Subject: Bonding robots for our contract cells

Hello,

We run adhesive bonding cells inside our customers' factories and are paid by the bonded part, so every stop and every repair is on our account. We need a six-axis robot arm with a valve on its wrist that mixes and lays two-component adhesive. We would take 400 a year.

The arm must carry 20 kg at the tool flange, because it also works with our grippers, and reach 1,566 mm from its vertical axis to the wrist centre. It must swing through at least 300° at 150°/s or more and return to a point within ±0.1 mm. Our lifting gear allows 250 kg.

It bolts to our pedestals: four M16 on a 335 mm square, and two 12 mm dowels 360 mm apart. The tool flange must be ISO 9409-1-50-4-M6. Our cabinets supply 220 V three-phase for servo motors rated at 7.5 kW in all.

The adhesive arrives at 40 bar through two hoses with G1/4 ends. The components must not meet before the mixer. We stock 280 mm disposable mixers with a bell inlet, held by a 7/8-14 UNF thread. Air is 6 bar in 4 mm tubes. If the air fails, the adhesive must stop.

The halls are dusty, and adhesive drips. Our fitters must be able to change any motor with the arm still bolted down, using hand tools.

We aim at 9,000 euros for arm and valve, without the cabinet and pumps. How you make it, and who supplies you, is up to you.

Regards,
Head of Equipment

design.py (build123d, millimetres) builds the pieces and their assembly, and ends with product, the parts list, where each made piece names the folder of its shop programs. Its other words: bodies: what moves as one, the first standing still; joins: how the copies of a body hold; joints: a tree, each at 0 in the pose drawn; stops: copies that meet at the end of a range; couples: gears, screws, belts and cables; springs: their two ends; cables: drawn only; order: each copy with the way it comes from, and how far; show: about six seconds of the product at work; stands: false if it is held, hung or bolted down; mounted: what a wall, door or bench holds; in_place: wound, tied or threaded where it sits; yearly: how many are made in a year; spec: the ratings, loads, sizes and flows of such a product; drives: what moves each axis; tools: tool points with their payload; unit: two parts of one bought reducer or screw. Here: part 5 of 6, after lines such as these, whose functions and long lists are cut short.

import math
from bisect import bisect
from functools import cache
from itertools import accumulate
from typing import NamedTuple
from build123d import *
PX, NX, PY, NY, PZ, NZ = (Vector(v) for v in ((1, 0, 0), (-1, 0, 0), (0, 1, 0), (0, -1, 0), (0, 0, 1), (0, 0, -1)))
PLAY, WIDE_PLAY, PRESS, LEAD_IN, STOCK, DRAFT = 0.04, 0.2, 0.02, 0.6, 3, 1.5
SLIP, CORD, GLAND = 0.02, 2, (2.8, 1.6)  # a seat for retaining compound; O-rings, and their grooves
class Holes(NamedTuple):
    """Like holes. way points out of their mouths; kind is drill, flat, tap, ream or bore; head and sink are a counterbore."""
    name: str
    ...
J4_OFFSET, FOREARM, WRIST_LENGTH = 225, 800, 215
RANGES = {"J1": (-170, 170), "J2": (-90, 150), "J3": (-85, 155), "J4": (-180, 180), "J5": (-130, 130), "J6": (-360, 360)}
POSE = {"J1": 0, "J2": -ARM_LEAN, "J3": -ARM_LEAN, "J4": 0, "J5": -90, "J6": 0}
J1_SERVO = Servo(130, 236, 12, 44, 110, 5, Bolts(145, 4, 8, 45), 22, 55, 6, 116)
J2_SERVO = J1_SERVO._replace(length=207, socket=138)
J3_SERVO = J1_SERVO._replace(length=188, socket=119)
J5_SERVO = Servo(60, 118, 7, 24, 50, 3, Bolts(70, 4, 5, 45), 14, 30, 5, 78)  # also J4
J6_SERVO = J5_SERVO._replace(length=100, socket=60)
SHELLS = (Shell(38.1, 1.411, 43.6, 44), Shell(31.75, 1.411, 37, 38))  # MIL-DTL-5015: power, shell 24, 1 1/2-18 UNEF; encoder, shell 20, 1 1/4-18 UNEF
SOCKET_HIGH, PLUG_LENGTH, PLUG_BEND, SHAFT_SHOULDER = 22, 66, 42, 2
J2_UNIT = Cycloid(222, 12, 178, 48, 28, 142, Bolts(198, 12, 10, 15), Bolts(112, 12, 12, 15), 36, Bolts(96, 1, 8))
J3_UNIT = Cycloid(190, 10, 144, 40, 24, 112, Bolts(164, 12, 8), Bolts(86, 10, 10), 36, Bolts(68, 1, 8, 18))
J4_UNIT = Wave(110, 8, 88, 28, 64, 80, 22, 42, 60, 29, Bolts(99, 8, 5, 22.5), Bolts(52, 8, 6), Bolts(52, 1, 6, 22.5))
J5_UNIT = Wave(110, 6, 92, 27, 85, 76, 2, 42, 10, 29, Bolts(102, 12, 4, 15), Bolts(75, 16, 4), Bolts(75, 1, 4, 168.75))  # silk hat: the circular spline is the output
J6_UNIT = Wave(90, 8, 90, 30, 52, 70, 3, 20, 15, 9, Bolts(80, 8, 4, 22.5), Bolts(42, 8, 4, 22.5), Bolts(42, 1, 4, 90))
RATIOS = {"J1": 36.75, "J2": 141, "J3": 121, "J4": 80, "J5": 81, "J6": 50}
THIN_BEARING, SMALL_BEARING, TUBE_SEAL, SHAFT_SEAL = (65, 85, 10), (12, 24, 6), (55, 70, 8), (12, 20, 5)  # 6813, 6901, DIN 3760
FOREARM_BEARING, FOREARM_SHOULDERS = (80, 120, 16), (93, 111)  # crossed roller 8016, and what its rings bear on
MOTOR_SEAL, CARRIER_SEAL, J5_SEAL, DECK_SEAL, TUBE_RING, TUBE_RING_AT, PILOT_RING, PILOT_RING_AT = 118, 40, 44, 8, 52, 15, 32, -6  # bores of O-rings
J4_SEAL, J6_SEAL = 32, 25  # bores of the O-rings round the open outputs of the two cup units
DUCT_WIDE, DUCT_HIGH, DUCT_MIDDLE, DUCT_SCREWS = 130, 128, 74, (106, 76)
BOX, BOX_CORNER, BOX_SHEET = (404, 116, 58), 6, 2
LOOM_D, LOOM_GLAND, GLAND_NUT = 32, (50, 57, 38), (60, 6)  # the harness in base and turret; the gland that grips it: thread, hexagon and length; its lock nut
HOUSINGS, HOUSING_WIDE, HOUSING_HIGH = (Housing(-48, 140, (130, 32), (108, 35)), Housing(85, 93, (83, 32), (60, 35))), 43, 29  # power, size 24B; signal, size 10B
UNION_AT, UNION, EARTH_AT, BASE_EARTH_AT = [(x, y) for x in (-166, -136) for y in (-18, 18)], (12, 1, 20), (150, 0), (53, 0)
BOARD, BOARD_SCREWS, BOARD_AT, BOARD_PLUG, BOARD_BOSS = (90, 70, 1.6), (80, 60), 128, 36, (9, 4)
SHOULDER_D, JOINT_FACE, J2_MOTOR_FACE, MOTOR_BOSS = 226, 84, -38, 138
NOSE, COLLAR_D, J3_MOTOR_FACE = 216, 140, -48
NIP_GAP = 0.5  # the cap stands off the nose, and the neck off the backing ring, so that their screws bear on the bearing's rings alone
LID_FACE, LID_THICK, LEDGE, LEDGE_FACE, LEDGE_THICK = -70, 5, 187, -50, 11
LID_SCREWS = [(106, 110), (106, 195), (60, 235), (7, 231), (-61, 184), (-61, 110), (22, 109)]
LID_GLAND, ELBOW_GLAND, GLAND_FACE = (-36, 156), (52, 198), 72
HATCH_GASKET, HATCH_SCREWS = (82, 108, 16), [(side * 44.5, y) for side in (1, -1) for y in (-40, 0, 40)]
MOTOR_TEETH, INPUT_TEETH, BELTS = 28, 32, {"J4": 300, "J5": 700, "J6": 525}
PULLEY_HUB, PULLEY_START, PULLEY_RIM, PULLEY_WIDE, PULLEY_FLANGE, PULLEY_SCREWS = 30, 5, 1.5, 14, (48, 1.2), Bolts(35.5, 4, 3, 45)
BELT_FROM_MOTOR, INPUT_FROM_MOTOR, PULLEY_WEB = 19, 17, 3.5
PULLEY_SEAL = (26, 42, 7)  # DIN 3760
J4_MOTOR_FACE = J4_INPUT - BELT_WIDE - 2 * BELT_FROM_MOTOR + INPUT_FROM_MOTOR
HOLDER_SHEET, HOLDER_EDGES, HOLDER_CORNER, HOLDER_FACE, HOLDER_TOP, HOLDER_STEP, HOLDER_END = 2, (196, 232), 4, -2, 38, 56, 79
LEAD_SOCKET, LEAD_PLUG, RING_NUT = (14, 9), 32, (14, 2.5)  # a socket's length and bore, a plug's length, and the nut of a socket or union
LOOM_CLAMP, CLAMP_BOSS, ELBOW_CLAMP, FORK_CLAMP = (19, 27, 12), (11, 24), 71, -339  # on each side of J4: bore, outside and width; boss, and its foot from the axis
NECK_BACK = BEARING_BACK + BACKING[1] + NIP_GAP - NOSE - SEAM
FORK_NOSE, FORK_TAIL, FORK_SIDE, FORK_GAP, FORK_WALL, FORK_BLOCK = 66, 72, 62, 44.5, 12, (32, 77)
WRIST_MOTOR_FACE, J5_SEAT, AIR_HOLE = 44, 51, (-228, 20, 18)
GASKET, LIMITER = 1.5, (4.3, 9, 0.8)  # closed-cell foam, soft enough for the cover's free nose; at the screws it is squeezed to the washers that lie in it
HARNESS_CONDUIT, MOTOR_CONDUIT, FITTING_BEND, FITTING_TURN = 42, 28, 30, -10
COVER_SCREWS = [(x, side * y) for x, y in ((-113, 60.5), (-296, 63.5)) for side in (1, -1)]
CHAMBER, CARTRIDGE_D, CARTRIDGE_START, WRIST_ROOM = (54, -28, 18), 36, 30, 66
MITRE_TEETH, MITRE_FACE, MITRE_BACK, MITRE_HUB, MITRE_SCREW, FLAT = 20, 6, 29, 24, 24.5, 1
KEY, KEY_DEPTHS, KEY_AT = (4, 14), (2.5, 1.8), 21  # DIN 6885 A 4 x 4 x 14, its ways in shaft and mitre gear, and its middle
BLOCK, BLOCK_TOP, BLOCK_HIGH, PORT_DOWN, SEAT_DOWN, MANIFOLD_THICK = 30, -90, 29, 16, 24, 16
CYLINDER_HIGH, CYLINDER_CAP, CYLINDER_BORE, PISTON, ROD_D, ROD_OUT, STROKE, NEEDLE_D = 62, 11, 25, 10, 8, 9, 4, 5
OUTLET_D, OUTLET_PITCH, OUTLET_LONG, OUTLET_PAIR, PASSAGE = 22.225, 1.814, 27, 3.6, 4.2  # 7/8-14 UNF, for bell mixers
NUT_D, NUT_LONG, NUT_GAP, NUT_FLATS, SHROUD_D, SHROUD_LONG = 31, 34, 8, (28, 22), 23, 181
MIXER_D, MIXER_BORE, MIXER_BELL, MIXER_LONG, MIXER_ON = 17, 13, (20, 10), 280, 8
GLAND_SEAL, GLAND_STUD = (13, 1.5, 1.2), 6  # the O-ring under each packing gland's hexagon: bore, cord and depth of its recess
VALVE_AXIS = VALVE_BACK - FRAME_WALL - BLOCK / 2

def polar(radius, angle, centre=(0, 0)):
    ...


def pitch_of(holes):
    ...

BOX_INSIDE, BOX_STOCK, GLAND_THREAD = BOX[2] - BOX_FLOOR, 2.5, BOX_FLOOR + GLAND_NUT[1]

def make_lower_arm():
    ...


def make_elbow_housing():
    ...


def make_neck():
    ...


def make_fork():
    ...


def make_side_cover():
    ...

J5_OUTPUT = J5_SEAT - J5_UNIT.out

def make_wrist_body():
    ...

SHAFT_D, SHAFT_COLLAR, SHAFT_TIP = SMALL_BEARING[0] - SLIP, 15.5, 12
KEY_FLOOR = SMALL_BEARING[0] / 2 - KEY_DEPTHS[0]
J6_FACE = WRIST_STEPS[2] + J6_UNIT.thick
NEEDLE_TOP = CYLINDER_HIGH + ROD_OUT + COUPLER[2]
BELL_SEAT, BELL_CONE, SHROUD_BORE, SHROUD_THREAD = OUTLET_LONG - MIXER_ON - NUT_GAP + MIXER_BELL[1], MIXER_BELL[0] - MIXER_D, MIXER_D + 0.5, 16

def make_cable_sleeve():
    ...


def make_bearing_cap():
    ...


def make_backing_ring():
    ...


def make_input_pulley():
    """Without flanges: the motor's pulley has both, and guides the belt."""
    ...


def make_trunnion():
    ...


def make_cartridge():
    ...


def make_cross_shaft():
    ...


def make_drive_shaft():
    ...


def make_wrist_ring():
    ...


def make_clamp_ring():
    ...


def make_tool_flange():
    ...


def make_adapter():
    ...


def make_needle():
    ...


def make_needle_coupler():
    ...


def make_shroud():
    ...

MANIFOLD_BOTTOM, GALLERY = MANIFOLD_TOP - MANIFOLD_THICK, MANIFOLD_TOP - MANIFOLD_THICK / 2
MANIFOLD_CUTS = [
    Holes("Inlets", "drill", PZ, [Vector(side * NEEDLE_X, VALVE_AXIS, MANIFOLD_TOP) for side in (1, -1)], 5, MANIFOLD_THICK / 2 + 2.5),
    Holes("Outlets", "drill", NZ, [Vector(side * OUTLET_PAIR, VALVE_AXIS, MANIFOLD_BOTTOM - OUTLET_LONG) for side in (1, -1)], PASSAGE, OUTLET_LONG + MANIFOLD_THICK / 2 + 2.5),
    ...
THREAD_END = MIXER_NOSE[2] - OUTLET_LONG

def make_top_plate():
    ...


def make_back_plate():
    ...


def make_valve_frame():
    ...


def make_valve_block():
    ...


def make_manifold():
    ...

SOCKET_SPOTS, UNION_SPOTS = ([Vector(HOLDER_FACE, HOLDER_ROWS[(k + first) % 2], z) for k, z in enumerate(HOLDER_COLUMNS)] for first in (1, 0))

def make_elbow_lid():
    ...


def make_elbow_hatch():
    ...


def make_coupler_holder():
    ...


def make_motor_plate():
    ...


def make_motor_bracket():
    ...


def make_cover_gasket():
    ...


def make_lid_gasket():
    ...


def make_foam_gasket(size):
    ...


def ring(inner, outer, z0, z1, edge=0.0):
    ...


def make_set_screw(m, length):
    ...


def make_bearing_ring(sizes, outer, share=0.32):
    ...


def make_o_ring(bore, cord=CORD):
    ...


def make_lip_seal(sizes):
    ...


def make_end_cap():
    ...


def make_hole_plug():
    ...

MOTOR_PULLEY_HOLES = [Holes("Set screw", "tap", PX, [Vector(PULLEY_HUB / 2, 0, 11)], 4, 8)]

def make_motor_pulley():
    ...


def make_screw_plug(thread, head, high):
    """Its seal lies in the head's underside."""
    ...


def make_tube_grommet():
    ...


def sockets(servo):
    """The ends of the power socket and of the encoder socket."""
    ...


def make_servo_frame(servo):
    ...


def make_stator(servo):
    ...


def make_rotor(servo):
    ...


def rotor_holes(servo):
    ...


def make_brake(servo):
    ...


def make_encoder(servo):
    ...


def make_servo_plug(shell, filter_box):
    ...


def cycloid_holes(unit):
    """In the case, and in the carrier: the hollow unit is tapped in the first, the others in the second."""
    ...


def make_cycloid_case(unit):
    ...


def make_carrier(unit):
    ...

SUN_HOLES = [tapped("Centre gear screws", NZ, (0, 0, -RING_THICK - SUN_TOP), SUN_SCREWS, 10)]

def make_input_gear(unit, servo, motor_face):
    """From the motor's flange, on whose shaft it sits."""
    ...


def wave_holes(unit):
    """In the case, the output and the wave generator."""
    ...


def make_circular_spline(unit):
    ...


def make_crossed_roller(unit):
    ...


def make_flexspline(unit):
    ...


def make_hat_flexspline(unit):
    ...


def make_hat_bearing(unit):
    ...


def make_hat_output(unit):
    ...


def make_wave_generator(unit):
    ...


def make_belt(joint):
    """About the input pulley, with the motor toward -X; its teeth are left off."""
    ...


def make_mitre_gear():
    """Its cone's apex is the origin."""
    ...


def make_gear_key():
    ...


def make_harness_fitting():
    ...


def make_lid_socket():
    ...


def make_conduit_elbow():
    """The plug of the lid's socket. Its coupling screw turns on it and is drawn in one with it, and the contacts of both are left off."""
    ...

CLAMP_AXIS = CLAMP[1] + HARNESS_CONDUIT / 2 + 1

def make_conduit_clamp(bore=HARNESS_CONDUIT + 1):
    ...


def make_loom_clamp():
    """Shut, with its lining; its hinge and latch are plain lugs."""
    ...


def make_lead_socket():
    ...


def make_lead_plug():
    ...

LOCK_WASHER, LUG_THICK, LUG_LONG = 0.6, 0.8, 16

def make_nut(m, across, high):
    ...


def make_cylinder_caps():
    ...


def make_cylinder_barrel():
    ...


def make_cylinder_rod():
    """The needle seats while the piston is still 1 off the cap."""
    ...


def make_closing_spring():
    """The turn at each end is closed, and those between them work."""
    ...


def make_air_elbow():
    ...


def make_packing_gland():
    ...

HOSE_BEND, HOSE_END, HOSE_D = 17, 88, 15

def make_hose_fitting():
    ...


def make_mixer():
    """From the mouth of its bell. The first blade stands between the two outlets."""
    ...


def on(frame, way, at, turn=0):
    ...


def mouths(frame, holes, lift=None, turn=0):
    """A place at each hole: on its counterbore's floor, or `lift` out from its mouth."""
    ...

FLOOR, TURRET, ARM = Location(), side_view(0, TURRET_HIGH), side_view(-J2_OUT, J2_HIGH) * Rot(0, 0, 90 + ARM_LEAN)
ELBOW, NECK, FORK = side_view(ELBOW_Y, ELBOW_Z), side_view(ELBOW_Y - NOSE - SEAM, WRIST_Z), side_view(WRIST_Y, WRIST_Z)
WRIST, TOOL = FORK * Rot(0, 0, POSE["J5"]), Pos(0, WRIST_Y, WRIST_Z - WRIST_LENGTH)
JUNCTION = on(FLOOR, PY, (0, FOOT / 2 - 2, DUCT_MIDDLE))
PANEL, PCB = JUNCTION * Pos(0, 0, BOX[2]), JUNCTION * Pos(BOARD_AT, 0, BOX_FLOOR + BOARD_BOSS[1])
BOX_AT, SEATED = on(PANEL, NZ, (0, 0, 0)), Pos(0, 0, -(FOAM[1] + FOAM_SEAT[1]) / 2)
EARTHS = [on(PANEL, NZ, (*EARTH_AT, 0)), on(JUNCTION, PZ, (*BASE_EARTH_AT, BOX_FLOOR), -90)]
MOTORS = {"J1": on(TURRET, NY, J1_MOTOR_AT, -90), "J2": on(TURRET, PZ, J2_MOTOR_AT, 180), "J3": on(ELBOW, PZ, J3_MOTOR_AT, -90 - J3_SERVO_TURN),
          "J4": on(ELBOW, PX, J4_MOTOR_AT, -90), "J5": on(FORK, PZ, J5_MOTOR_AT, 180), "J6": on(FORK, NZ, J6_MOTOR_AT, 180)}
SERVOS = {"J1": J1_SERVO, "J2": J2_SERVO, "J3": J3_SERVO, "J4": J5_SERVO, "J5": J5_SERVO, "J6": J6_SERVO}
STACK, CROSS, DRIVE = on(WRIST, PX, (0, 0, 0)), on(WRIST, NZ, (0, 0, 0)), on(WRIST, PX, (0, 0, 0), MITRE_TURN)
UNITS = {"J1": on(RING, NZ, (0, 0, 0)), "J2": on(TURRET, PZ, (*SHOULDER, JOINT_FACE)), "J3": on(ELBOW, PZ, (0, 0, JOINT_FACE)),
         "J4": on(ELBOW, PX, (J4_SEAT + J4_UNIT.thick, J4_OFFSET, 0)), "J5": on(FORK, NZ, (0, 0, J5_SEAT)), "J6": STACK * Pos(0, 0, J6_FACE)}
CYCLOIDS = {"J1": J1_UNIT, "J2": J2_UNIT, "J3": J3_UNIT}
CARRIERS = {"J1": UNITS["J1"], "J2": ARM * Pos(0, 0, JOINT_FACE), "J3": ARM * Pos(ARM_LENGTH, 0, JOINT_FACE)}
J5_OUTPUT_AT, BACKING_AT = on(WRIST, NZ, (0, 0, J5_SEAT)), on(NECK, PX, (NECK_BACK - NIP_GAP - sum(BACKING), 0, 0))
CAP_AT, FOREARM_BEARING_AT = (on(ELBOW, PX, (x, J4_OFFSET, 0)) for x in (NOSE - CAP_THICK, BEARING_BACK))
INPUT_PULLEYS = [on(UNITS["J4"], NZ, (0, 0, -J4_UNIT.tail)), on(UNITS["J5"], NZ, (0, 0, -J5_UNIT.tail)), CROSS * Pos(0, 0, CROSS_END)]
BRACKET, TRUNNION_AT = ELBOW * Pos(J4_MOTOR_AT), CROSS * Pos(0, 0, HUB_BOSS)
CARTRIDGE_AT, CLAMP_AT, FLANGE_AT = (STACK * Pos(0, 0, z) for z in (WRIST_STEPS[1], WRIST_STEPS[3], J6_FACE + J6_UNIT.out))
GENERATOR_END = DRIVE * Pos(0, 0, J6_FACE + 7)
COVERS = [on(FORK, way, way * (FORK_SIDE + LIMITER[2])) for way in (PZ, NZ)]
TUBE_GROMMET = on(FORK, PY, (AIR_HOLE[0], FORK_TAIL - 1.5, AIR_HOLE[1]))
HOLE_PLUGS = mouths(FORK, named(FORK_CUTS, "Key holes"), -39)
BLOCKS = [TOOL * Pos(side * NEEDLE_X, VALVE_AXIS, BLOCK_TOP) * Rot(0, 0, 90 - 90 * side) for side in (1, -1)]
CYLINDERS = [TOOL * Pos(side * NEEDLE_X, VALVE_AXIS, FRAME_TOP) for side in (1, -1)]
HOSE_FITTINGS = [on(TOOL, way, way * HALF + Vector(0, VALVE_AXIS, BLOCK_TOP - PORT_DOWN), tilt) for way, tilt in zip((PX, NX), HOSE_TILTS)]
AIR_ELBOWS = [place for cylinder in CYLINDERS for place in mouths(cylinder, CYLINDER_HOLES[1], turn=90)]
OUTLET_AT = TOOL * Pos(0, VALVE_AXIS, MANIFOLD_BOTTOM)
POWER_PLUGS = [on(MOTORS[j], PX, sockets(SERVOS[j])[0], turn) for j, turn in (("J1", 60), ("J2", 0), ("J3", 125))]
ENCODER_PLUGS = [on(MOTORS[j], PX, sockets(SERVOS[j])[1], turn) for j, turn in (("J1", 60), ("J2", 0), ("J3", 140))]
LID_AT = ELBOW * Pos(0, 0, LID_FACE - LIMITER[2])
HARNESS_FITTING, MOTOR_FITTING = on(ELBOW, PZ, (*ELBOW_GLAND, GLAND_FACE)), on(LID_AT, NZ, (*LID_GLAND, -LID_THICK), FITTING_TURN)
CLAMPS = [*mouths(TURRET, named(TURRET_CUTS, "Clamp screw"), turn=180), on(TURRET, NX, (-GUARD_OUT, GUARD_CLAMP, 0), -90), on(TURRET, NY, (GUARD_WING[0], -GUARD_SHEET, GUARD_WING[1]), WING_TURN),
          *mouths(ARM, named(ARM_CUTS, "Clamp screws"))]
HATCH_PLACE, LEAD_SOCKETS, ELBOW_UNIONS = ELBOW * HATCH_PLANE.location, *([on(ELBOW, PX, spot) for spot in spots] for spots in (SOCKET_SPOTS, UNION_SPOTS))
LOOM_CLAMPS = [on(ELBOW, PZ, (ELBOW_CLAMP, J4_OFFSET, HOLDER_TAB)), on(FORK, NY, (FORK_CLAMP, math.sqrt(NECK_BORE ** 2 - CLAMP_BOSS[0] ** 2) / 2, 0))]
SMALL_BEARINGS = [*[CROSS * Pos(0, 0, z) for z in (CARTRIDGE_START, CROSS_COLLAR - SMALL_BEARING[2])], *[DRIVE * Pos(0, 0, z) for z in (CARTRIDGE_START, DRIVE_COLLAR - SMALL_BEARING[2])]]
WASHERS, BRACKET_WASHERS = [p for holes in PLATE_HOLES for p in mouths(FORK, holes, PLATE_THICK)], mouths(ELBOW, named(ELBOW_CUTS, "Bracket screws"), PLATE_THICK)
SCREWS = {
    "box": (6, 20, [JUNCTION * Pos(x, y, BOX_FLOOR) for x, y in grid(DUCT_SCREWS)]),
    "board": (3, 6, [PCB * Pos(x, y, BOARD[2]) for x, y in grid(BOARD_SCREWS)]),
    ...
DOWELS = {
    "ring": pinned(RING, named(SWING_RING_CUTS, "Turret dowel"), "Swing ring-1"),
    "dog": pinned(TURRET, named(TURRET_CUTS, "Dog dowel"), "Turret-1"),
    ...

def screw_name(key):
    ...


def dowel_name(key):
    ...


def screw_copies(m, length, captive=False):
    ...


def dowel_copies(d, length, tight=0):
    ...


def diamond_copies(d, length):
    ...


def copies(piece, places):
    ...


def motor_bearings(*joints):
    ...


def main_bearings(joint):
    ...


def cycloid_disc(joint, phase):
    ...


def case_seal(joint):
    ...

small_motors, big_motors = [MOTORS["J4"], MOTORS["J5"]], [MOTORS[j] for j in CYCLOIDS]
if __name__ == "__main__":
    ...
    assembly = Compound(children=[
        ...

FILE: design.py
        MOTORS["J1"] * make_servo_frame(J1_SERVO),  # J1 motor-1
        MOTORS["J1"] * make_stator(J1_SERVO),  # J1 stator-1
        MOTORS["J1"] * make_rotor(J1_SERVO),  # J1 rotor-1
        *motor_bearings("J1"),  # J1 motor bearing
        MOTORS["J1"] * make_brake(J1_SERVO),  # J1 brake-1
        MOTORS["J1"] * make_encoder(J1_SERVO),  # J1 encoder-1
        MOTORS["J2"] * make_servo_frame(J2_SERVO),  # J2 motor-1
        MOTORS["J2"] * make_stator(J2_SERVO),  # J2 stator-1
        MOTORS["J2"] * make_rotor(J2_SERVO),  # J2 rotor-1
        *motor_bearings("J2"),  # J2 motor bearing
        MOTORS["J2"] * make_brake(J2_SERVO),  # J2 brake-1
        MOTORS["J2"] * make_encoder(J2_SERVO),  # J2 encoder-1
        MOTORS["J3"] * make_servo_frame(J3_SERVO),  # J3 motor-1
        MOTORS["J3"] * make_stator(J3_SERVO),  # J3 stator-1
        MOTORS["J3"] * make_rotor(J3_SERVO),  # J3 rotor-1
        *motor_bearings("J3"),  # J3 motor bearing
        MOTORS["J3"] * make_brake(J3_SERVO),  # J3 brake-1
        MOTORS["J3"] * make_encoder(J3_SERVO),  # J3 encoder-1
        *copies(make_servo_frame(J5_SERVO), small_motors),  # Wrist motor
        *copies(make_stator(J5_SERVO), small_motors),  # Wrist stator
        *copies(make_rotor(J5_SERVO), small_motors),  # Wrist rotor
        *motor_bearings("J4", "J5"),  # Wrist motor bearing
        *copies(make_brake(J5_SERVO), small_motors),  # Wrist brake
        *copies(make_encoder(J5_SERVO), small_motors),  # Wrist encoder
        MOTORS["J6"] * make_servo_frame(J6_SERVO),  # J6 motor-1
        MOTORS["J6"] * make_stator(J6_SERVO),  # J6 stator-1
        MOTORS["J6"] * make_rotor(J6_SERVO),  # J6 rotor-1
        *motor_bearings("J6"),  # J6 motor bearing
        MOTORS["J6"] * make_brake(J6_SERVO),  # J6 brake-1
        MOTORS["J6"] * make_encoder(J6_SERVO),  # J6 encoder-1
        *copies(make_o_ring(MOTOR_SEAL), [place * Pos(0, 0, GLAND[1] / 2) for place in big_motors]),  # Motor O-ring
        *copies(make_servo_plug(SHELLS[0], False), POWER_PLUGS),  # Power plug
        *copies(make_servo_plug(SHELLS[1], True), ENCODER_PLUGS),  # Encoder plug
        UNITS["J2"] * make_cycloid_case(J2_UNIT),  # J2 reducer case-1
        *main_bearings("J2"),  # J2 main bearing
        cycloid_disc("J2", 0),  # J2 first disc-1
        cycloid_disc("J2", 1),  # J2 second disc-1
        CARRIERS["J2"] * make_carrier(J2_UNIT),  # J2 carrier-1
        MOTORS["J2"] * make_input_gear(J2_UNIT, J2_SERVO, J2_MOTOR_FACE),  # J2 reducer input-1
        case_seal("J2"),  # J2 O-ring-1
        ARM * make_lower_arm(),  # Lower arm-1
        *copies(make_o_ring(CARRIER_SEAL), [CARRIERS[j] * Pos(0, 0, CYCLOIDS[j].out + GLAND[1] / 2) for j in ("J2", "J3")]),  # Carrier O-ring
        UNITS["J3"] * make_cycloid_case(J3_UNIT),  # J3 reducer case-1
        *main_bearings("J3"),  # J3 main bearing
        cycloid_disc("J3", 0),  # J3 first disc-1
        cycloid_disc("J3", 1),  # J3 second disc-1
        CARRIERS["J3"] * make_carrier(J3_UNIT),  # J3 carrier-1
        MOTORS["J3"] * make_input_gear(J3_UNIT, J3_SERVO, J3_MOTOR_FACE),  # J3 reducer input-1
        case_seal("J3"),  # J3 O-ring-1
        ELBOW * make_elbow_housing(),  # Elbow housing-1
        LID_AT * make_elbow_lid(),  # Elbow lid-1
        LID_AT * Pos(0, 0, (LIMITER[2] - GASKET) / 2) * make_lid_gasket(),  # Lid gasket-1
        HATCH_PLACE * make_elbow_hatch(),  # Elbow hatch-1
        HATCH_PLACE * SEATED * make_foam_gasket(HATCH_GASKET),  # Hatch gasket-1
        ELBOW * make_coupler_holder(),  # Coupler holder-1
        *copies(make_lead_socket(), LEAD_SOCKETS),  # Lead socket
        *copies(make_lead_plug(), LEAD_SOCKETS),  # Lead plug
        *copies(make_nut(UNION[0], *RING_NUT), [on(place, NZ, (0, 0, -HOLDER_SHEET)) for place in LEAD_SOCKETS + ELBOW_UNIONS]),  # Socket nut
        *copies(make_loom_clamp(), LOOM_CLAMPS),  # Loom clamp
        HARNESS_FITTING * make_harness_fitting(),  # Harness fitting-1
        CLAMPS[0] * make_conduit_clamp(LOOM_D),  # Harness clamp-1
        *copies(make_conduit_clamp(), CLAMPS[1:]),  # Conduit clamp
        MOTOR_FITTING * make_lid_socket(),  # Lid socket-1
        MOTOR_FITTING * make_conduit_elbow(),  # Conduit fitting-1
        BRACKET * make_motor_bracket(),  # Motor bracket-1
        *copies(make_motor_plate(), [MOTORS["J5"], MOTORS["J6"]]),  # Motor plate
        *copies(ring(5.3, 10, 0, 1), WASHERS),  # Washer
        *copies(ring(6.4, 12, 0, 1.6), BRACKET_WASHERS),  # Bracket washer
        *copies(make_motor_pulley(), [MOTORS[j] for j in BELTS]),  # Motor pulley
        *copies(make_input_pulley(), INPUT_PULLEYS),  # Input pulley
        INPUT_PULLEYS[0] * Pos(0, 0, PULLEY_WIDE - PULLEY_SEAL[2]) * make_lip_seal(PULLEY_SEAL),  # Sleeve seal-1
        INPUT_PULLEYS[1] * Pos(0, 0, PULLEY_WIDE - PULLEY_SEAL[2]) * make_end_cap(),  # End cap-1
        on(ELBOW, PX, (J4_MOTOR_FACE + BELT_FROM_MOTOR, J4_OFFSET, 0)) * make_belt("J4"),  # J4 belt-1
        on(FORK, PZ, (0, 0, WRIST_MOTOR_FACE + BELT_FROM_MOTOR)) * make_belt("J5"),  # J5 belt-1
        on(FORK, NZ, (0, 0, -WRIST_MOTOR_FACE - BELT_FROM_MOTOR)) * make_belt("J6"),  # J6 belt-1
        UNITS["J4"] * make_circular_spline(J4_UNIT),  # J4 circular spline-1
        UNITS["J4"] * make_flexspline(J4_UNIT),  # J4 flexspline-1
        UNITS["J4"] * make_wave_generator(J4_UNIT),  # J4 wave generator-1
        BACKING_AT * make_backing_ring(),  # Backing ring-1
        BACKING_AT * Pos(0, 0, GLAND[1] / 2) * make_o_ring(J4_SEAL),  # J4 O-ring-1
        FOREARM_BEARING_AT * make_bearing_ring(FOREARM_BEARING, False, 0.5),  # Forearm bearing inner-1
        FOREARM_BEARING_AT * make_bearing_ring(FOREARM_BEARING, True, 0.5),  # Forearm bearing outer-1
        CAP_AT * make_bearing_cap(),  # Bearing cap-1
        J5_OUTPUT_AT * make_hat_output(J5_UNIT),  # J5 circular spline-1
        UNITS["J5"] * make_hat_bearing(J5_UNIT),  # J5 crossed roller-1
        UNITS["J5"] * make_hat_flexspline(J5_UNIT),  # J5 flexspline-1
        UNITS["J5"] * make_wave_generator(J5_UNIT),  # J5 wave generator-1
        UNITS["J6"] * make_circular_spline(J6_UNIT),  # J6 circular spline-1
        UNITS["J6"] * make_crossed_roller(J6_UNIT),  # J6 crossed roller-1
        UNITS["J6"] * make_flexspline(J6_UNIT),  # J6 flexspline-1
        DRIVE * Pos(0, 0, J6_FACE) * make_wave_generator(J6_UNIT),  # J6 wave generator-1
        on(NECK, NX, (NECK_BACK - NIP_GAP, 0, 0)) * make_cable_sleeve(),  # Cable sleeve-1
        NECK * make_neck(),  # Neck-1
        FORK * make_fork(),  # Fork-1

        *copies(make_hole_plug(), HOLE_PLUGS),  # Hole plug
        *copies(make_cover_gasket(), [place * Pos(0, 0, -(GASKET + LIMITER[2]) / 2) for place in COVERS]),  # Cover gasket
        *copies(ring(*LIMITER[:2], 0, LIMITER[2]), [*[place * Pos(*at, -LIMITER[2]) for place in COVERS for at in COVER_SCREWS], *[LID_AT * Pos(*at, 0) for at in LID_SCREWS]]),  # Gasket washer
        TUBE_GROMMET * make_tube_grommet(),  # Tube grommet-1
        *copies(make_side_cover(), COVERS),  # Side cover
        WRIST * make_wrist_body(),  # Wrist body-1
        WRIST * Pos(0, 0, J5_OUTPUT - GLAND[1] / 2) * make_o_ring(J5_SEAL),  # J5 O-ring-1
        *copies(make_o_ring(PILOT_RING), [place * Pos(0, 0, PILOT_RING_AT) for place in (TRUNNION_AT, CARTRIDGE_AT)]),  # Pilot O-ring
        *copies(make_lip_seal(SHAFT_SEAL), [shaft * Pos(0, 0, CARTRIDGE_START + SMALL_BEARING[2] + 1) for shaft in (CROSS, STACK)]),  # Shaft seal
        TRUNNION_AT * make_trunnion(),  # Trunnion-1
        CROSS * make_cross_shaft(),  # Cross shaft-1
        CARTRIDGE_AT * make_cartridge(),  # Bearing cartridge-1
        DRIVE * make_drive_shaft(),  # Drive shaft-1
        *copies(make_bearing_ring(SMALL_BEARING, False), SMALL_BEARINGS),  # Shaft bearing inner
        *copies(make_bearing_ring(SMALL_BEARING, True), SMALL_BEARINGS),  # Shaft bearing outer
        *copies(ring(SMALL_BEARING[0] + 0.1, SHAFT_COLLAR, MITRE_BACK, CARTRIDGE_START), [CROSS, DRIVE]),  # Shim
        *copies(make_mitre_gear(), [CROSS, DRIVE]),  # Mitre gear
        *copies(make_gear_key(), [CROSS, DRIVE]),  # Gear key
        *copies(make_set_screw(4, 4), [on(shaft, PX, (KEY_FLOOR + KEY[0] + 4, 0, MITRE_SCREW)) for shaft in (CROSS, DRIVE)]),  # Key screw
        *copies(make_set_screw(4, 6), [p for j in BELTS for p in mouths(MOTORS[j], MOTOR_PULLEY_HOLES[0])]),  # Set screw
        GENERATOR_END * ring(4.3, 12, 0, 1),  # Large washer-1
        CARTRIDGE_AT * make_wrist_ring(),  # Wrist ring-1
        CLAMP_AT * make_clamp_ring(),  # Clamp ring-1
        FLANGE_AT * make_tool_flange(),  # Tool flange-1
        FLANGE_AT * Pos(0, 0, GLAND[1] / 2) * make_o_ring(J6_SEAL),  # J6 O-ring-1
        TOOL * make_adapter(),  # Adapter-1
        TOOL * make_top_plate(),  # Top plate-1
        TOOL * make_back_plate(),  # Back plate-1
        TOOL * make_valve_frame(),  # Valve frame-1
        TOOL * make_manifold(),  # Manifold-1
        *copies(make_screw_plug(5, 8, 2.5), [p for holes in MANIFOLD_CUTS if holes.name == "Gallery plug" for p in mouths(TOOL, holes)]),  # Gallery plug
        *copies(make_valve_block(), BLOCKS),  # Valve block
        *copies(make_o_ring(6, 1.5), [place * Pos(0, 0, 0.6 - BLOCK_HIGH) for place in BLOCKS]),  # Valve O-ring
        *copies(make_o_ring(*GLAND_SEAL[:2]), [place * Pos(0, 0, -GLAND_SEAL[2] / 2) for place in BLOCKS]),  # Gland O-ring
        *copies(make_packing_gland(), BLOCKS),  # Packing gland
        *copies(make_cylinder_caps(), CYLINDERS),  # Cylinder
        *copies(make_cylinder_barrel(), CYLINDERS),  # Cylinder barrel
        *copies(make_cylinder_rod(), CYLINDERS),  # Cylinder rod
        *copies(make_closing_spring(), CYLINDERS),  # Cylinder spring
        *copies(make_needle_coupler(), [place * Pos(0, 0, -CYLINDER_HIGH - ROD_OUT) for place in CYLINDERS]),  # Needle coupler
        *copies(make_needle(), [place * Pos(0, 0, -NEEDLE_TOP) for place in CYLINDERS]),  # Needle
        *copies(make_air_elbow(), AIR_ELBOWS),  # Air elbow
        *copies(make_hose_fitting(), HOSE_FITTINGS),  # Hose fitting
        OUTLET_AT * Pos(0, 0, MIXER_ON - OUTLET_LONG) * make_mixer(),  # Mixer-1
        OUTLET_AT * Pos(0, 0, -NUT_GAP) * make_shroud(),  # Shroud-1
        *screw_copies(3, 6),  # Screw M3x6
        *screw_copies(3, 8),  # Screw M3x8
        *screw_copies(4, 8),  # Screw M4x8
        *screw_copies(4, 10),  # Screw M4x10
        *screw_copies(4, 12),  # Screw M4x12
        *screw_copies(4, 16),  # Screw M4x16
        *screw_copies(4, 20),  # Screw M4x20
        *screw_copies(4, 50),  # Screw M4x50
        *screw_copies(5, 12),  # Screw M5x12
        *screw_copies(5, 16),  # Screw M5x16
        *screw_copies(5, 20),  # Screw M5x20
        *screw_copies(6, 12),  # Screw M6x12
        *screw_copies(6, 16),  # Screw M6x16
        *screw_copies(6, 20),  # Screw M6x20
        *screw_copies(6, 40),  # Screw M6x40
        *screw_copies(8, 10),  # Screw M8x10
        *screw_copies(8, 20),  # Screw M8x20
        *screw_copies(8, 25),  # Screw M8x25
        *screw_copies(8, 40),  # Screw M8x40
        *screw_copies(10, 25),  # Screw M10x25
        *screw_copies(10, 30),  # Screw M10x30
        *screw_copies(12, 35),  # Screw M12x35
        *screw_copies(12, 80),  # Screw M12x80
        *screw_copies(4, 16, True),  # Washer screw M4x16
        *screw_copies(6, 55, True),  # Washer screw M6x55
        *screw_copies(8, 50, True),  # Washer screw M8x50
        *dowel_copies(4, 10),  # Dowel 4x10
        *dowel_copies(8, 20),  # Dowel 8x20
        *dowel_copies(12, 24, PRESS),  # Dowel 12x24
        *diamond_copies(4, 11),  # Diamond pin 4x11
        *diamond_copies(6, 13),  # Diamond pin 6x13
        *diamond_copies(8, 21),  # Diamond pin 8x21
    ])


# The product
def of(piece, *numbers):
    return [f"{piece}-{n}" for n in numbers or (1,)]


def numbered(table, name_of, sets):
    names, counts = [], {}
    for key, (_, _, places, *_) in table.items():
        piece = name_of(key)
        done = counts.get(piece, 0)
        counts[piece] = done + len(places)
        names += of(piece, *range(done + 1, counts[piece] + 1)) if key in sets else []
    return names


def screws(*sets):
    return numbered(SCREWS, screw_name, sets)


def dowels(*sets):
    return numbered(DOWELS, dowel_name, sets)


def xyz(frame, x=0, y=0, z=0):
    return (frame * Pos(x, y, z)).position


def heading(frame, way=PZ):
    return xyz(frame, *way) - xyz(frame)


def threads(features):
    return [{"male": False, "d": f.d, "pitch": pitch_of(f), "from": spot, "to": spot - f.way * f.depth} for f in features if f.kind == "tap" for spot in f.spots]


def male(d, pitch, length, at=Vector(), way=PZ):
    return [{"male": True, "d": d, "pitch": pitch, "from": at, "to": at - way * length}]


def nut_thread(d, pitch, high):
    return threads([Holes("Nut", "tap", PZ, [PZ * high], d, high, pitch=pitch)])


def made(name, material, finish, **more):
    return {name: {"folder": name.lower().replace(" ", "_"), "material": material, "finish": finish, **more}}


def bought(name, sold_as, finish, grams, material="steel", **more):
    return {name: {"bought": sold_as, "finish": finish, "material": material, "grams": grams, **more}}


def servo_pieces(name, servo, rating, grams):
    sold_as = f"AC servo motor {servo.frame} frame 220 V {rating} top speed, with shaft seal, 24 V brake and multi-turn encoder"
    sockets_ = [t for end, shell in zip(sockets(servo), SHELLS) for t in male(shell.thread, shell.pitch, 12, end, PX)] if servo.frame > 100 else []
    return {**bought(f"{name} motor", sold_as, BLACK, round(0.3 * grams), "aluminium", threads=sockets_), **bought(f"{name} stator", sold_as, "copper", round(0.38 * grams)),
            **bought(f"{name} rotor", sold_as, "steel", round(0.2 * grams), threads=threads(rotor_holes(servo))), **bought(f"{name} motor bearing", sold_as, "steel", round(0.015 * grams)),
            **bought(f"{name} brake", sold_as, "zinc steel", round(0.08 * grams)), **bought(f"{name} encoder", sold_as, "green plastic", round(0.01 * grams), "FR4")}


def cycloid_pieces(joint, size, grams, finish="blackened steel"):
    """grams: of the case, a main bearing, a disc, the carrier and the input."""
    unit, sold_as = CYCLOIDS[joint], f"cycloidal reducer {size}, {RATIOS[joint]}:1"
    case, carrier = cycloid_holes(unit)
    return {**bought(f"{joint} reducer case", sold_as, finish, grams[0], threads=threads(case)), **bought(f"{joint} main bearing", sold_as, "steel", grams[1]),
            **bought(f"{joint} first disc", sold_as, "steel", grams[2]), **bought(f"{joint} second disc", sold_as, "steel", grams[2]),
            **bought(f"{joint} carrier", sold_as, "steel", grams[3], threads=threads(carrier)),
            **bought(f"{joint} reducer input", sold_as, "steel", grams[4], threads=threads(SUN_HOLES if joint == "J1" else [])),
            f"{joint} O-ring": {"bought": f"ORING {unit.body - 2 * CORD}x{CORD}", "material": "rubber NBR"}}


def wave_pieces(joint, unit, kind, grams):
    """grams: by part. The output is the flexspline of a cup, and the circular spline of a silk hat."""
    sold_as, (_, output, generator) = f"strain wave reducer {kind}, {RATIOS[joint]}:1", wave_holes(unit)
    tapped_ = {"circular spline" if unit is J5_UNIT else "flexspline": output, "wave generator": generator}
    return {name: piece for part, mass in grams.items()
            for name, piece in bought(f"{joint} {part}", sold_as, "stainless steel" if part == "circular spline" else "steel", mass, threads=threads(tapped_.get(part, []))).items()}


def plug_nut(shell):
    """A coupling nut that turns on its plug, drawn in one with it."""
    return threads([Holes("Nut", "tap", NZ, [NZ * 12], shell.thread, 12, pitch=shell.pitch)])


def bearing_pieces(name, sold_as, inner, outer):
    return {**bought(f"{name} inner", sold_as, "steel", inner), **bought(f"{name} outer", sold_as, "steel", outer)}


def servo_fixed(joint):
    name, n = {"J4": ("Wrist", 1), "J5": ("Wrist", 2)}.get(joint, (joint, 1))
    return [*of(f"{name} motor", n), *of(f"{name} stator", n), *of(f"{name} motor bearing", 2 * n - 1, 2 * n), *of(f"{name} brake", n), *of(f"{name} encoder", n)]


def rotor(joint):
    return {"J4": "Wrist rotor-1", "J5": "Wrist rotor-2"}.get(joint, f"{joint} rotor-1")


def cycloid_case(joint):
    return [f"{joint} reducer case-1", *of(f"{joint} main bearing", 1, 2)]


def cycloid_output(joint):
    return [f"{joint} carrier-1", f"{joint} first disc-1", f"{joint} second disc-1"]


def hinge(name, fixed, moving, frame, way=PZ):
    joint = {"name": name, "type": "hinge", "on": fixed, "moves": moving, "at": xyz(frame), "axis": heading(frame, way)}
    return {**joint, "range": [end - POSE[name] for end in RANGES[name]]} if name in RANGES else joint


def put(names, way, travel):
    return {"put": [names] if isinstance(names, str) else names, "from": way, "travel": travel}


def drive_in(key, clear=25):
    """A set of screws, along its own axis."""
    _, length, places = SCREWS[key]
    return put(screws(key), heading(places[0]), length + clear)


def press_in(key):
    _, length, places, _ = DOWELS[key]
    return put(dowels(key), heading(places[0]), length + 10)


def screw_in(piece, places, numbers, travel):
    """Copies that each go in along their own axis."""
    return [put(f"{piece}-{n}", heading(places[n - 1]), travel) for n in numbers]


def group(name, first, *steps):
    return {"group": name, "steps": [{"put": [first] if isinstance(first, str) else first}, *steps]}


def big_drive(joint, number):
    """The reducer from the right; the motor, with the reducer's input gear on its shaft, from the left."""
    return [group(f"{joint} reducer", [*cycloid_case(joint), *cycloid_output(joint)], {"put": [f"{joint} O-ring-1"], "in_place": "opened"}),
            put(f"@{joint} reducer", NX, 140), drive_in(f"{joint} case"),
            group(f"{joint} motor", [*servo_fixed(joint), rotor(joint)], put(f"{joint} reducer input-1", NX, 50), put(screws(f"{joint} input"), NX, 120)),
            put(f"Motor O-ring-{number}", PX, 40), put(f"@{joint} motor", PX, 180), drive_in(f"{joint} motor")]


def small_motor(joint, number, plate):
    way = heading(MOTORS[joint])
    return group(f"{joint} motor", [*servo_fixed(joint), rotor(joint)], put(plate, way, 130), drive_in(f"{joint} motor"), put(f"Motor pulley-{number}", way, 35), put(f"Set screw-{number}", heading(MOTORS[joint], PX), 20))


def wave_unit(joint):
    return [f"{joint} {part}-1" for part in ("circular spline", "flexspline", "wave generator", *["crossed roller"] * (joint != "J4"))]


def mitre_shaft(name, housing, shaft, number, way, frame):
    """A shaft in its seal and its two bearings, with shim, key and gear; way points from the gear to the collar."""
    near, far = ([f"Shaft bearing inner-{n}", f"Shaft bearing outer-{n}"] for n in (2 * number - 1, 2 * number))
    return group(name, housing, put(f"Shaft seal-{number}", -way, 20), put(near, -way, 15), put(far, way, 15), put(shaft, way, 130), put(f"Shim-{number}", -way, 25),
                 put(f"Gear key-{number}", heading(frame, PX), 15), put(f"Mitre gear-{number}", -way, 25), put(f"Key screw-{number}", heading(frame, PX), 15), {"put": [f"Pilot O-ring-{number}"], "in_place": "opened"})


def cable(d, finish, stations):
    """Through (body, point) or (body, point, direction)."""
    points = [Vector(s[1]) for s in stations]
    ways = [((points[min(k + 1, len(points) - 1)] - p).normalized() if k < len(points) - 1 else Vector()) + ((p - points[k - 1]).normalized() if k else Vector()) for k, p in enumerate(points)]
    return {"d": d, "finish": finish, "through": [[s[0], p, Vector(s[2] if len(s) > 2 else way).normalized()] for s, p, way in zip(stations, points, ways)]}


def along(body_name, frame, *points):
    """Stations on one body, in that frame; three more numbers are a direction."""
    return [(body_name, xyz(frame, *p[:3]), *([heading(frame, p[3:])] if len(p) > 3 else [])) for p in points]


def lane(stations, k, count, radius):
    """The place of lead k in a loom of that radius."""
    across, out = Vector(0.9, 0.3, 0.1), []
    a, b = polar(radius * math.sqrt(k / max(count - 1, 1)), 137.5 * k)
    for body_name, point, way in cable(0, "", stations)["through"]:
        across = (across - way * across.dot(way)).normalized()
        out.append((body_name, point + across * a + way.cross(across) * b, way))
    return out


def plug_end(body_name, plug):
    return along(body_name, plug, (PLUG_BEND + 12, 0, PLUG_LENGTH, -1, 0, 0), (PLUG_BEND, 0, PLUG_LENGTH, -1, 0, 0))


def held(body_name, clamp):
    return along(body_name, clamp, (-10, 0, CLAMP_AXIS, 1, 0, 0), (10, 0, CLAMP_AXIS, 1, 0, 0))


def place_in(frame, station):
    return xyz(frame.inverse(), *station[1])


def bent(start, frame, radius, *corners):
    """On from a station, on its body: straight from corner to corner, and round each in an arc."""
    points, out = [place_in(frame, start), *map(Vector, corners)], []
    for a, b, c in zip(points, points[1:], points[2:]):
        u, v = (b - a).normalized(), (c - b).normalized()
        half = math.radians(u.get_angle(v)) / 2
        lead, rise = radius * math.tan(half), radius * (1 / math.cos(half) - 1)
        out += [(*(b - u * lead), *u), (*(b + (v - u).normalized() * rise), *(u + v)), (*(b + v * lead), *v)]
    return along(start[0], frame, *out, (*points[-1], *(points[-1] - points[-2])))


def swerve(start, end):
    """The station half way between two that run the same way, for two like arcs."""
    (body_name, a, way), chord = start, (end[1] - start[1]).normalized()
    return body_name, (a + end[1]) / 2, chord * 2 * chord.dot(way) - way


# Cable ways
RISER = [*along("base", JUNCTION, (0, 0, GLAND_THREAD - 1, 0, 0, -1), (0, 0, -LOOM_GLAND[2], 0, 0, -1)), *along("base", FLOOR, (0, 110, DUCT_MIDDLE, 0, -1, 0), (0, 30, 105), (0, 0, 185, 0, 0, 1), (0, 0, 275, 0, 0, 1)),
         *along("turret", TURRET, (0, 84, 0, 0, 1, 0), (0, 131, -42, 0, 0, -1), (-14, 110, -86)), *held("turret", CLAMPS[0])]  # it leaves the tube on the left, away from the lower arm
TO_CONDUIT = along("turret", TURRET, (-150, 88, -106), (-218, 34, -90))
# Each loop is long enough to keep a radius of three diameters over its joint's whole range
LOWER_LOOP = [*along("turret", TURRET, (-111, -22, 199), (-15, -5, 205)), *along("lower arm", TURRET, (81, 12, 188), (159, 67, 172), (180, 161, 165), (133, 246, 170), (50, 298, 181))]
UPPER_LOOP = [*along("lower arm", ELBOW, (23, -181, 191), (-67, -130, 205), (-148, -72, 233)), *along("elbow", ELBOW, (-182, 14, 278), (-145, 106, 301), (-74, 167, 261), (6, 183, 195))]
CONDUIT = [*along("turret", CLAMPS[1], (-24, 0, CLAMP_AXIS, 1, 0, 0), (10, 0, CLAMP_AXIS, 1, 0, 0)), *held("turret", CLAMPS[2]), *LOWER_LOOP, *held("lower arm", CLAMPS[3]), *held("lower arm", CLAMPS[4]),
           *UPPER_LOOP, *along("elbow", HARNESS_FITTING, (0, 0, 18, 0, 0, -1), (0, 0, 7, 0, 0, -1))]
TO_ELBOW = [*TO_CONDUIT, *CONDUIT]
BY_WALL, OVER_MOTOR, BEHIND_HOLDER = 41, 187, -35  # the harness runs back along the elbow's right wall, and crosses over the J4 motor or behind the holder
J3_CONDUIT = [*along("elbow", MOTOR_FITTING, (FITTING_BEND + 5, 0, FITTING_BEND + 4, 1, 0, 0), (FITTING_BEND + 18, 0, FITTING_BEND + 4, 1, 0, 0)),
              *along("elbow", FLOOR, (107, 52, 1140), (105, -5, 1065), (105, 4, 975), (108, 56, 888), (122, 108, 822))]
OVER_J5 = 54  # in the fork, under the top wall and clear of the motors and the screw heads
IN_CLAMP = [(side * LOOM_CLAMP[2] / 2, 0, CLAMP_BOSS[1], 1, 0, 0) for side in (-1, 1)]
THROUGH_J4 = [*along("elbow", LOOM_CLAMPS[0], *IN_CLAMP), *along("forearm", NECK, (10, 0, 0, 1, 0, 0), (130, 0, 0, 1, 0, 0)), *along("forearm", LOOM_CLAMPS[1], *IN_CLAMP)]
AIR_LOOP = [*along("forearm", FORK, (AIR_HOLE[0], FORK_TAIL - 15, AIR_HOLE[1], 0, 1, 0), (AIR_HOLE[0], FORK_TAIL + 2, AIR_HOLE[1], 0, 1, 0), (-195, 92, 34), (-80, 82, 70), (0, 34, 94)),
            *along("wrist", FLOOR, (-95, -684, 1198), (-86, -714, 1166), (-68, -764, 1126)), *along("tool", FLOOR, (-40, -768, 1099), (-15, -767, 1050))]
HOSE_LOOPS = [[(130, -490, 825), (175, -450, 730), (230, -410, 600), (280, -380, 505), (340, -345, 455), (410, -315, 465), (465, -295, 520), (500, -290, 615),
               (505, -300, 710), (480, -325, 810), (430, -355, 910), (385, -390, 1045), (360, -420, 1160), (370, -425, 1245), (390, -420, 1325)],
              [(118, -490, 815), (160, -455, 725), (215, -420, 595), (270, -385, 495), (340, -350, 440), (415, -310, 450), (475, -280, 510), (507, -275, 615),
               (510, -285, 715), (485, -310, 815), (440, -340, 920), (392, -376, 1050), (375, -400, 1165), (385, -400, 1255), (400, -395, 1335)]]
LEADS, ARM_LEADS, WRIST_LEADS = 16, 12, 8


def from_socket(k, socket):
    housing = HOUSINGS[socket]
    x = housing.at - math.copysign(housing.window[0] / 2 - 7 - 4 * (k % 4), housing.at)
    (start,), loom = along("base", PANEL, (x, 10 * (k % 3 - 1), BOX_SHEET - 10, 0, 0, -1)), lane(RISER, k, LEADS, 14)
    return [start, swerve(start, loom[0]), *loom]


def turret_lead(k, socket, plug, x, rise):
    """Down behind the guard, and up in a loop to its plug."""
    loop = along("turret", FLOOR, (104 + 3 * k, 130, 428), (x - 50, 212, 372), (x - 72, 220, 372 - x, 0, 0, -1), (x - 31, 212, 330 - x, 1, -0.2, 0), (x + 10, 204, 372 - x, 0, 0, 1), (x + 4, 180, 340), *rise)
    return cable(6 if socket else 12, "black rubber", [*from_socket(k, socket), *loop, *plug_end("turret", plug)])


def to_elbow(k, socket, d, *corners):
    """In at the elbow's gland, and round those corners at three diameters."""
    way = [*from_socket(k + LEADS - ARM_LEADS, socket), *lane(TO_ELBOW, k, ARM_LEADS, 10)]
    x, y, _ = place_in(ELBOW, way[-1])
    return [*way, *bent(way[-1], ELBOW, 3 * d, (x, y, BY_WALL), *corners)]


def to_holder(k, spot, long):
    """The corners of the way to the back of a socket or union."""
    y, z = polar(5 * math.sqrt(k / WRIST_LEADS), 137.5 * k, (OVER_MOTOR - 7, BY_WALL - 1))
    return (BEHIND_HOLDER, y, z), (BEHIND_HOLDER, spot.Y, spot.Z), spot + NX * (long - 3)


def from_holder(k, place, long, d, *corners):
    """From a plug or union through both clamps, between which the loom twists; then over the J5 motor, and round those corners."""
    start, loom = along("elbow", place, (0, 0, long - 3, 0, 0, 1), (0, 0, long, 0, 0, 1)), lane(THROUGH_J4, k, WRIST_LEADS, 7.5)
    return [*start, swerve(start[-1], loom[0]), *loom, *bent(loom[-1], FORK, 3 * d, place_in(FORK, loom[-1]) + PX * 14, *corners)]


def j3_leads(socket, plug, *points):
    """To the lid's socket, by a loop beside the J4 motor that lets the lid come off; and from its plug to the J3 motor."""
    d, less, (x, y) = (9, 6)[socket], 8 * socket, (LID_GLAND[0] + 7 * socket - 3, LID_GLAND[1])
    loop = [(ELBOW_GLAND[0] - less, 131 + less, BY_WALL - 2), (less - 6, 131 + less, BY_WALL - 2), (less - 6, OVER_MOTOR, BY_WALL - 2), (x + 12, OVER_MOTOR, -30), (x, y, -54), (x, y, LID_FACE - LIMITER[2] - 1)]
    outside = lane([*along("elbow", MOTOR_FITTING, (0, 0, 2, 0, 0, 1)), *J3_CONDUIT], socket, 2, 5)
    return [cable(d, "black rubber", way) for way in (to_elbow(socket, socket, d, *loop), [*outside, *along("elbow", FLOOR, *points), *plug_end("elbow", plug)])]


def small_plug(frame, joint, socket):
    """Where a lead enters its plug, from above. The keyed plugs of the small motors are drawn in one with their sockets."""
    return xyz(frame.inverse() * MOTORS[joint], *sockets(SERVOS[joint])[socket] + NX * 4) + PY * 9


def j4_lead(socket):
    """Over the motor, to its plug under the lid."""
    d, plug = 6 - socket, small_plug(ELBOW, "J4", socket)
    return cable(d, "black rubber", to_elbow(2 + socket, socket, d, (plug.X, OVER_MOTOR, BY_WALL - 4), (plug.X, OVER_MOTOR, plug.Z), plug))


def wrist_leads(k, joint, socket):
    """To its socket on the holder, and from its plug through J4."""
    d, plug = 6 - socket, small_plug(FORK, joint, socket)
    first = (plug.X + 4, OVER_J5, 4 - 8 * socket) if joint == "J5" else (plug.X - 84, OVER_J5, -4 - 8 * socket)
    return [cable(d, "black rubber", stations) for stations in (
        to_elbow(k + 4, socket, d, *to_holder(k, SOCKET_SPOTS[k], LEAD_SOCKET[0])), from_holder(k, LEAD_SOCKETS[k], LEAD_PLUG, d, first, (plug.X, OVER_J5, plug.Z), plug))]


def air_tubes(k):
    (x, y), loop = UNION_AT[k], lane(AIR_LOOP, k, 4, 4.4)
    start, (_, _, *way) = along("base", PANEL, (x, y, 6 - UNION[2], 0, 0, -1)), to_elbow(k + 8, 0, 4, *to_holder(k + 4, UNION_SPOTS[k], UNION[2]))
    gland, out, across = place_in(PANEL, way[0]), place_in(FORK, loop[0]), -UNION[2] - 12
    return [cable(4, "white plastic", stations) for stations in (
        [*start, *bent(start[0], PANEL, 12, (x, y, across), (gland.X, gland.Y, across), gland), *way[1:]],
        [*from_holder(k + 4, ELBOW_UNIONS[k], 11, 4, (-305, OVER_J5 - 14 + k, 8 + 3 * k), (out.X, OVER_J5 - 12, out.Z), out), *loop[1:],
         *along("tool", AIR_ELBOWS[k], (30 + 50 * (k % 2), 0, 8.5, -1, 0, 0), (12, 0, 8.5, -1, 0, 0))])]


def tube_tie(k):
    """Round the four air tubes."""
    body_name, point, way = cable(0, "", AIR_LOOP)["through"][k]
    return cable(2, "white plastic", along(body_name, Plane(point, z_dir=way).location, *[(*polar(7.4, angle), 0, *polar(1, angle + 90), 0) for angle in range(0, 361, 90)]))


def filter_wire(body_name, plug):
    """From an encoder plug's filter box to its motor's cap."""
    return cable(2.5, "black rubber", along(body_name, plug, (-29, 0, 17, 0, 0, -1), (-36, 0, -3, 0, 0, -1), (-26, 0, -SOCKET_HIGH, 0.4, 0, -1)))


def lug_end(earth):
    return along("base", earth, (2 - LUG_LONG, 0, LOCK_WASHER + 2.6, 1, 0, 0))


def hose(fitting, near, hanging):
    return cable(HOSE_D, "stainless steel", [*along("tool", fitting, (HOSE_END, 0, HOSE_BEND, 1, 0, 0)), *along("tool", FLOOR, *near), *along("base", FLOOR, *hanging)])


def hose_tie(k):
    """Round both hoses, where they hang side by side."""
    a, b = (Vector(loop[k]) for loop in HOSE_LOOPS)
    frame = Plane((a + b) / 2, x_dir=b - a, z_dir=(b - a).cross(Vector(HOSE_LOOPS[0][k + 1]) - a).cross(b - a)).location
    ends = [(math.copysign((b - a).length / 2, math.cos(math.radians(angle))), angle) for angle in (-80, 0, 80, 100, 180, 260, 280)]
    return cable(2.5, "white plastic", along("base", frame, *[(*polar(HOSE_D / 2 + 1.3, angle, (x, 0)), 0, *polar(1, angle + 90), 0) for x, angle in ends]))


CABLES = [
    turret_lead(0, 0, POWER_PLUGS[0], 160, [(158, 150, 430), (153, 90, 462), (151, 64, 500, 0, -0.1, 1)]), turret_lead(1, 1, ENCODER_PLUGS[0], 148, [(156, 172, 470), (182, 125, 550), (178, 72, 578), (148, 56, 594)]),
    turret_lead(2, 0, POWER_PLUGS[1], 132, [(160, 90, 372)]), turret_lead(3, 1, ENCODER_PLUGS[1], 112, [(190, 80, 375)]),
    *j3_leads(0, POWER_PLUGS[2], (108, 170, 802), (82, 208, 818), (78, 244, 854)), *j3_leads(1, ENCODER_PLUGS[2], (124, 170, 790), (126, 250, 812), (140, 280, 868)),
    *[filter_wire(*where) for where in zip(("turret", "turret", "elbow"), ENCODER_PLUGS)], j4_lead(0), j4_lead(1),
    *[lead for n, joint in enumerate(("J5", "J6")) for socket in (0, 1) for lead in wrist_leads(2 * n + socket, joint, socket)],
    *[tube for k in range(4) for tube in air_tubes(k)], *[tube_tie(k) for k in (3, 5, 6, 7)],
    cable(HARNESS_CONDUIT, "black plastic", CONDUIT), cable(MOTOR_CONDUIT, "black plastic", J3_CONDUIT),
    cable(3, "red plastic", [*along("base", PCB, (-BOARD_PLUG, 0, 9, 0, 0, 1), (-BOARD_PLUG, 0, 22)), *along("base", PANEL, (HOUSINGS[1].at + 12, 0, BOX_SHEET - 10, 0, 0, 1))]),
    cable(3.5, "green plastic", [*along("base", PANEL, (HOUSINGS[0].at, -10, BOX_SHEET - 10, 0, 0, -1), (-20, -28, -22), (90, -32, -22), (120, -14, -14)), *lug_end(EARTHS[0])]),
    cable(3.5, "green plastic", [*along("base", PANEL, (HOUSINGS[0].at, 10, BOX_SHEET - 10, 0, 0, -1), (-34, 30, -22), (6, 38, -30), (42, 34, -42)), *lug_end(EARTHS[1])]),
    hose(HOSE_FITTINGS[0], [(65, -615, 933), (85, -570, 918)], HOSE_LOOPS[0]), hose(HOSE_FITTINGS[1], [(-35, -595, 892), (15, -550, 878)], HOSE_LOOPS[1]),
    *[hose_tie(k) for k in (0, 2, 4, 7, 9, 11)],
]

WHITE, BLUE, BLACK = "#e9ebe8 paint", "#8fb4e3 paint", "#1b1b1d paint"
MIXER_TIP = OUTLET_AT * Pos(0, 0, MIXER_ON - OUTLET_LONG - MIXER_LONG)

product = {
    "name": "Six-axis arm, 20 kg, with two-component dispensing valve",
    "yearly": 400,
    "pieces": {
        **made("Base", "ductile iron", BLACK), **made("Turret", "ductile iron", WHITE), **made("Lower arm", "ductile iron", WHITE),
        **made("Elbow housing", "aluminium A356", WHITE), **made("Neck", "aluminium A356", WHITE), **made("Fork", "aluminium A356", WHITE),
        **made("Wrist body", "aluminium A356", WHITE), **made("Side cover", "aluminium A356", BLUE), **made("Cover gasket", "foam", "grey rubber"),
        **made("Connector box", "aluminium A356", BLACK), **made("Connector plate", "steel DC01", BLACK), **made("Battery board", "FR4", "green"),
        **made("Cable guard", "mild steel S235", WHITE), **made("Elbow lid", "aluminium 5052-H32", WHITE),
        **made("Motor plate", "mild steel S235", "zinc steel"), **made("Motor bracket", "mild steel S235", "zinc steel"),
        **made("Cable tube", "steel C45", "blackened steel"), **made("Swing ring", "steel C45", "zinc steel"), **made("Stop dog", "alloy steel 42CrMo4", WHITE),
        **made("Centre gear", "case-hardening steel 16MnCr5", "steel"), **made("Pinion", "case-hardening steel 16MnCr5", "steel"),
        **made("End washer", "steel C45", "blackened steel"), **made("Swing stop pin", "steel C45", "blackened steel"), **made("Stop pin", "alloy steel 42CrMo4", "blackened steel"),
        **made("Cable sleeve", "case-hardening steel 16MnCr5", "blackened steel"), **made("Bearing cap", "steel C45", WHITE), **made("Backing ring", "steel C45", "blackened steel"),
        **made("Input pulley", "aluminium 6061-T6", "aluminium"),
        **made("Trunnion", "steel C45", "blackened steel"), **made("Bearing cartridge", "steel C45", "blackened steel"),
        **made("Cross shaft", "alloy steel 42CrMo4", "blackened steel"), **made("Drive shaft", "alloy steel 42CrMo4", "blackened steel"),
        **made("Wrist ring", "aluminium 6061-T6", "aluminium"), **made("Clamp ring", "steel C45", "blackened steel"), **made("Tool flange", "alloy steel 42CrMo4", "blackened steel"),
        **made("Adapter", "aluminium 6061-T6", "aluminium"), **made("Top plate", "aluminium 6061-T6", "aluminium"), **made("Back plate", "aluminium 6061-T6", "aluminium"),
        **made("Valve frame", "aluminium 6061-T6", "#18191b anodised aluminium"), **made("Valve block", "stainless steel 303", "stainless steel"),
        **made("Needle", "stainless steel 420", "stainless steel"), **made("Needle coupler", "stainless steel 303", "stainless steel", threads=male(4, 0.7, 7, PZ * 7)),

        **made("Manifold", "aluminium 6061-T6", "aluminium", threads=male(OUTLET_D, OUTLET_PITCH, -5 - THREAD_END, Vector(0, VALVE_AXIS, MANIFOLD_BOTTOM - 5))),
        **made("Shroud", "aluminium 6061-T6", "#5c5d62 anodised aluminium", threads=threads([Holes("Nut", "tap", PZ, [Vector()], OUTLET_D, SHROUD_THREAD, pitch=OUTLET_PITCH)])),
        **made("Elbow hatch", "aluminium 5052-H32", WHITE), **made("Coupler holder", "steel DC01", "zinc steel"),
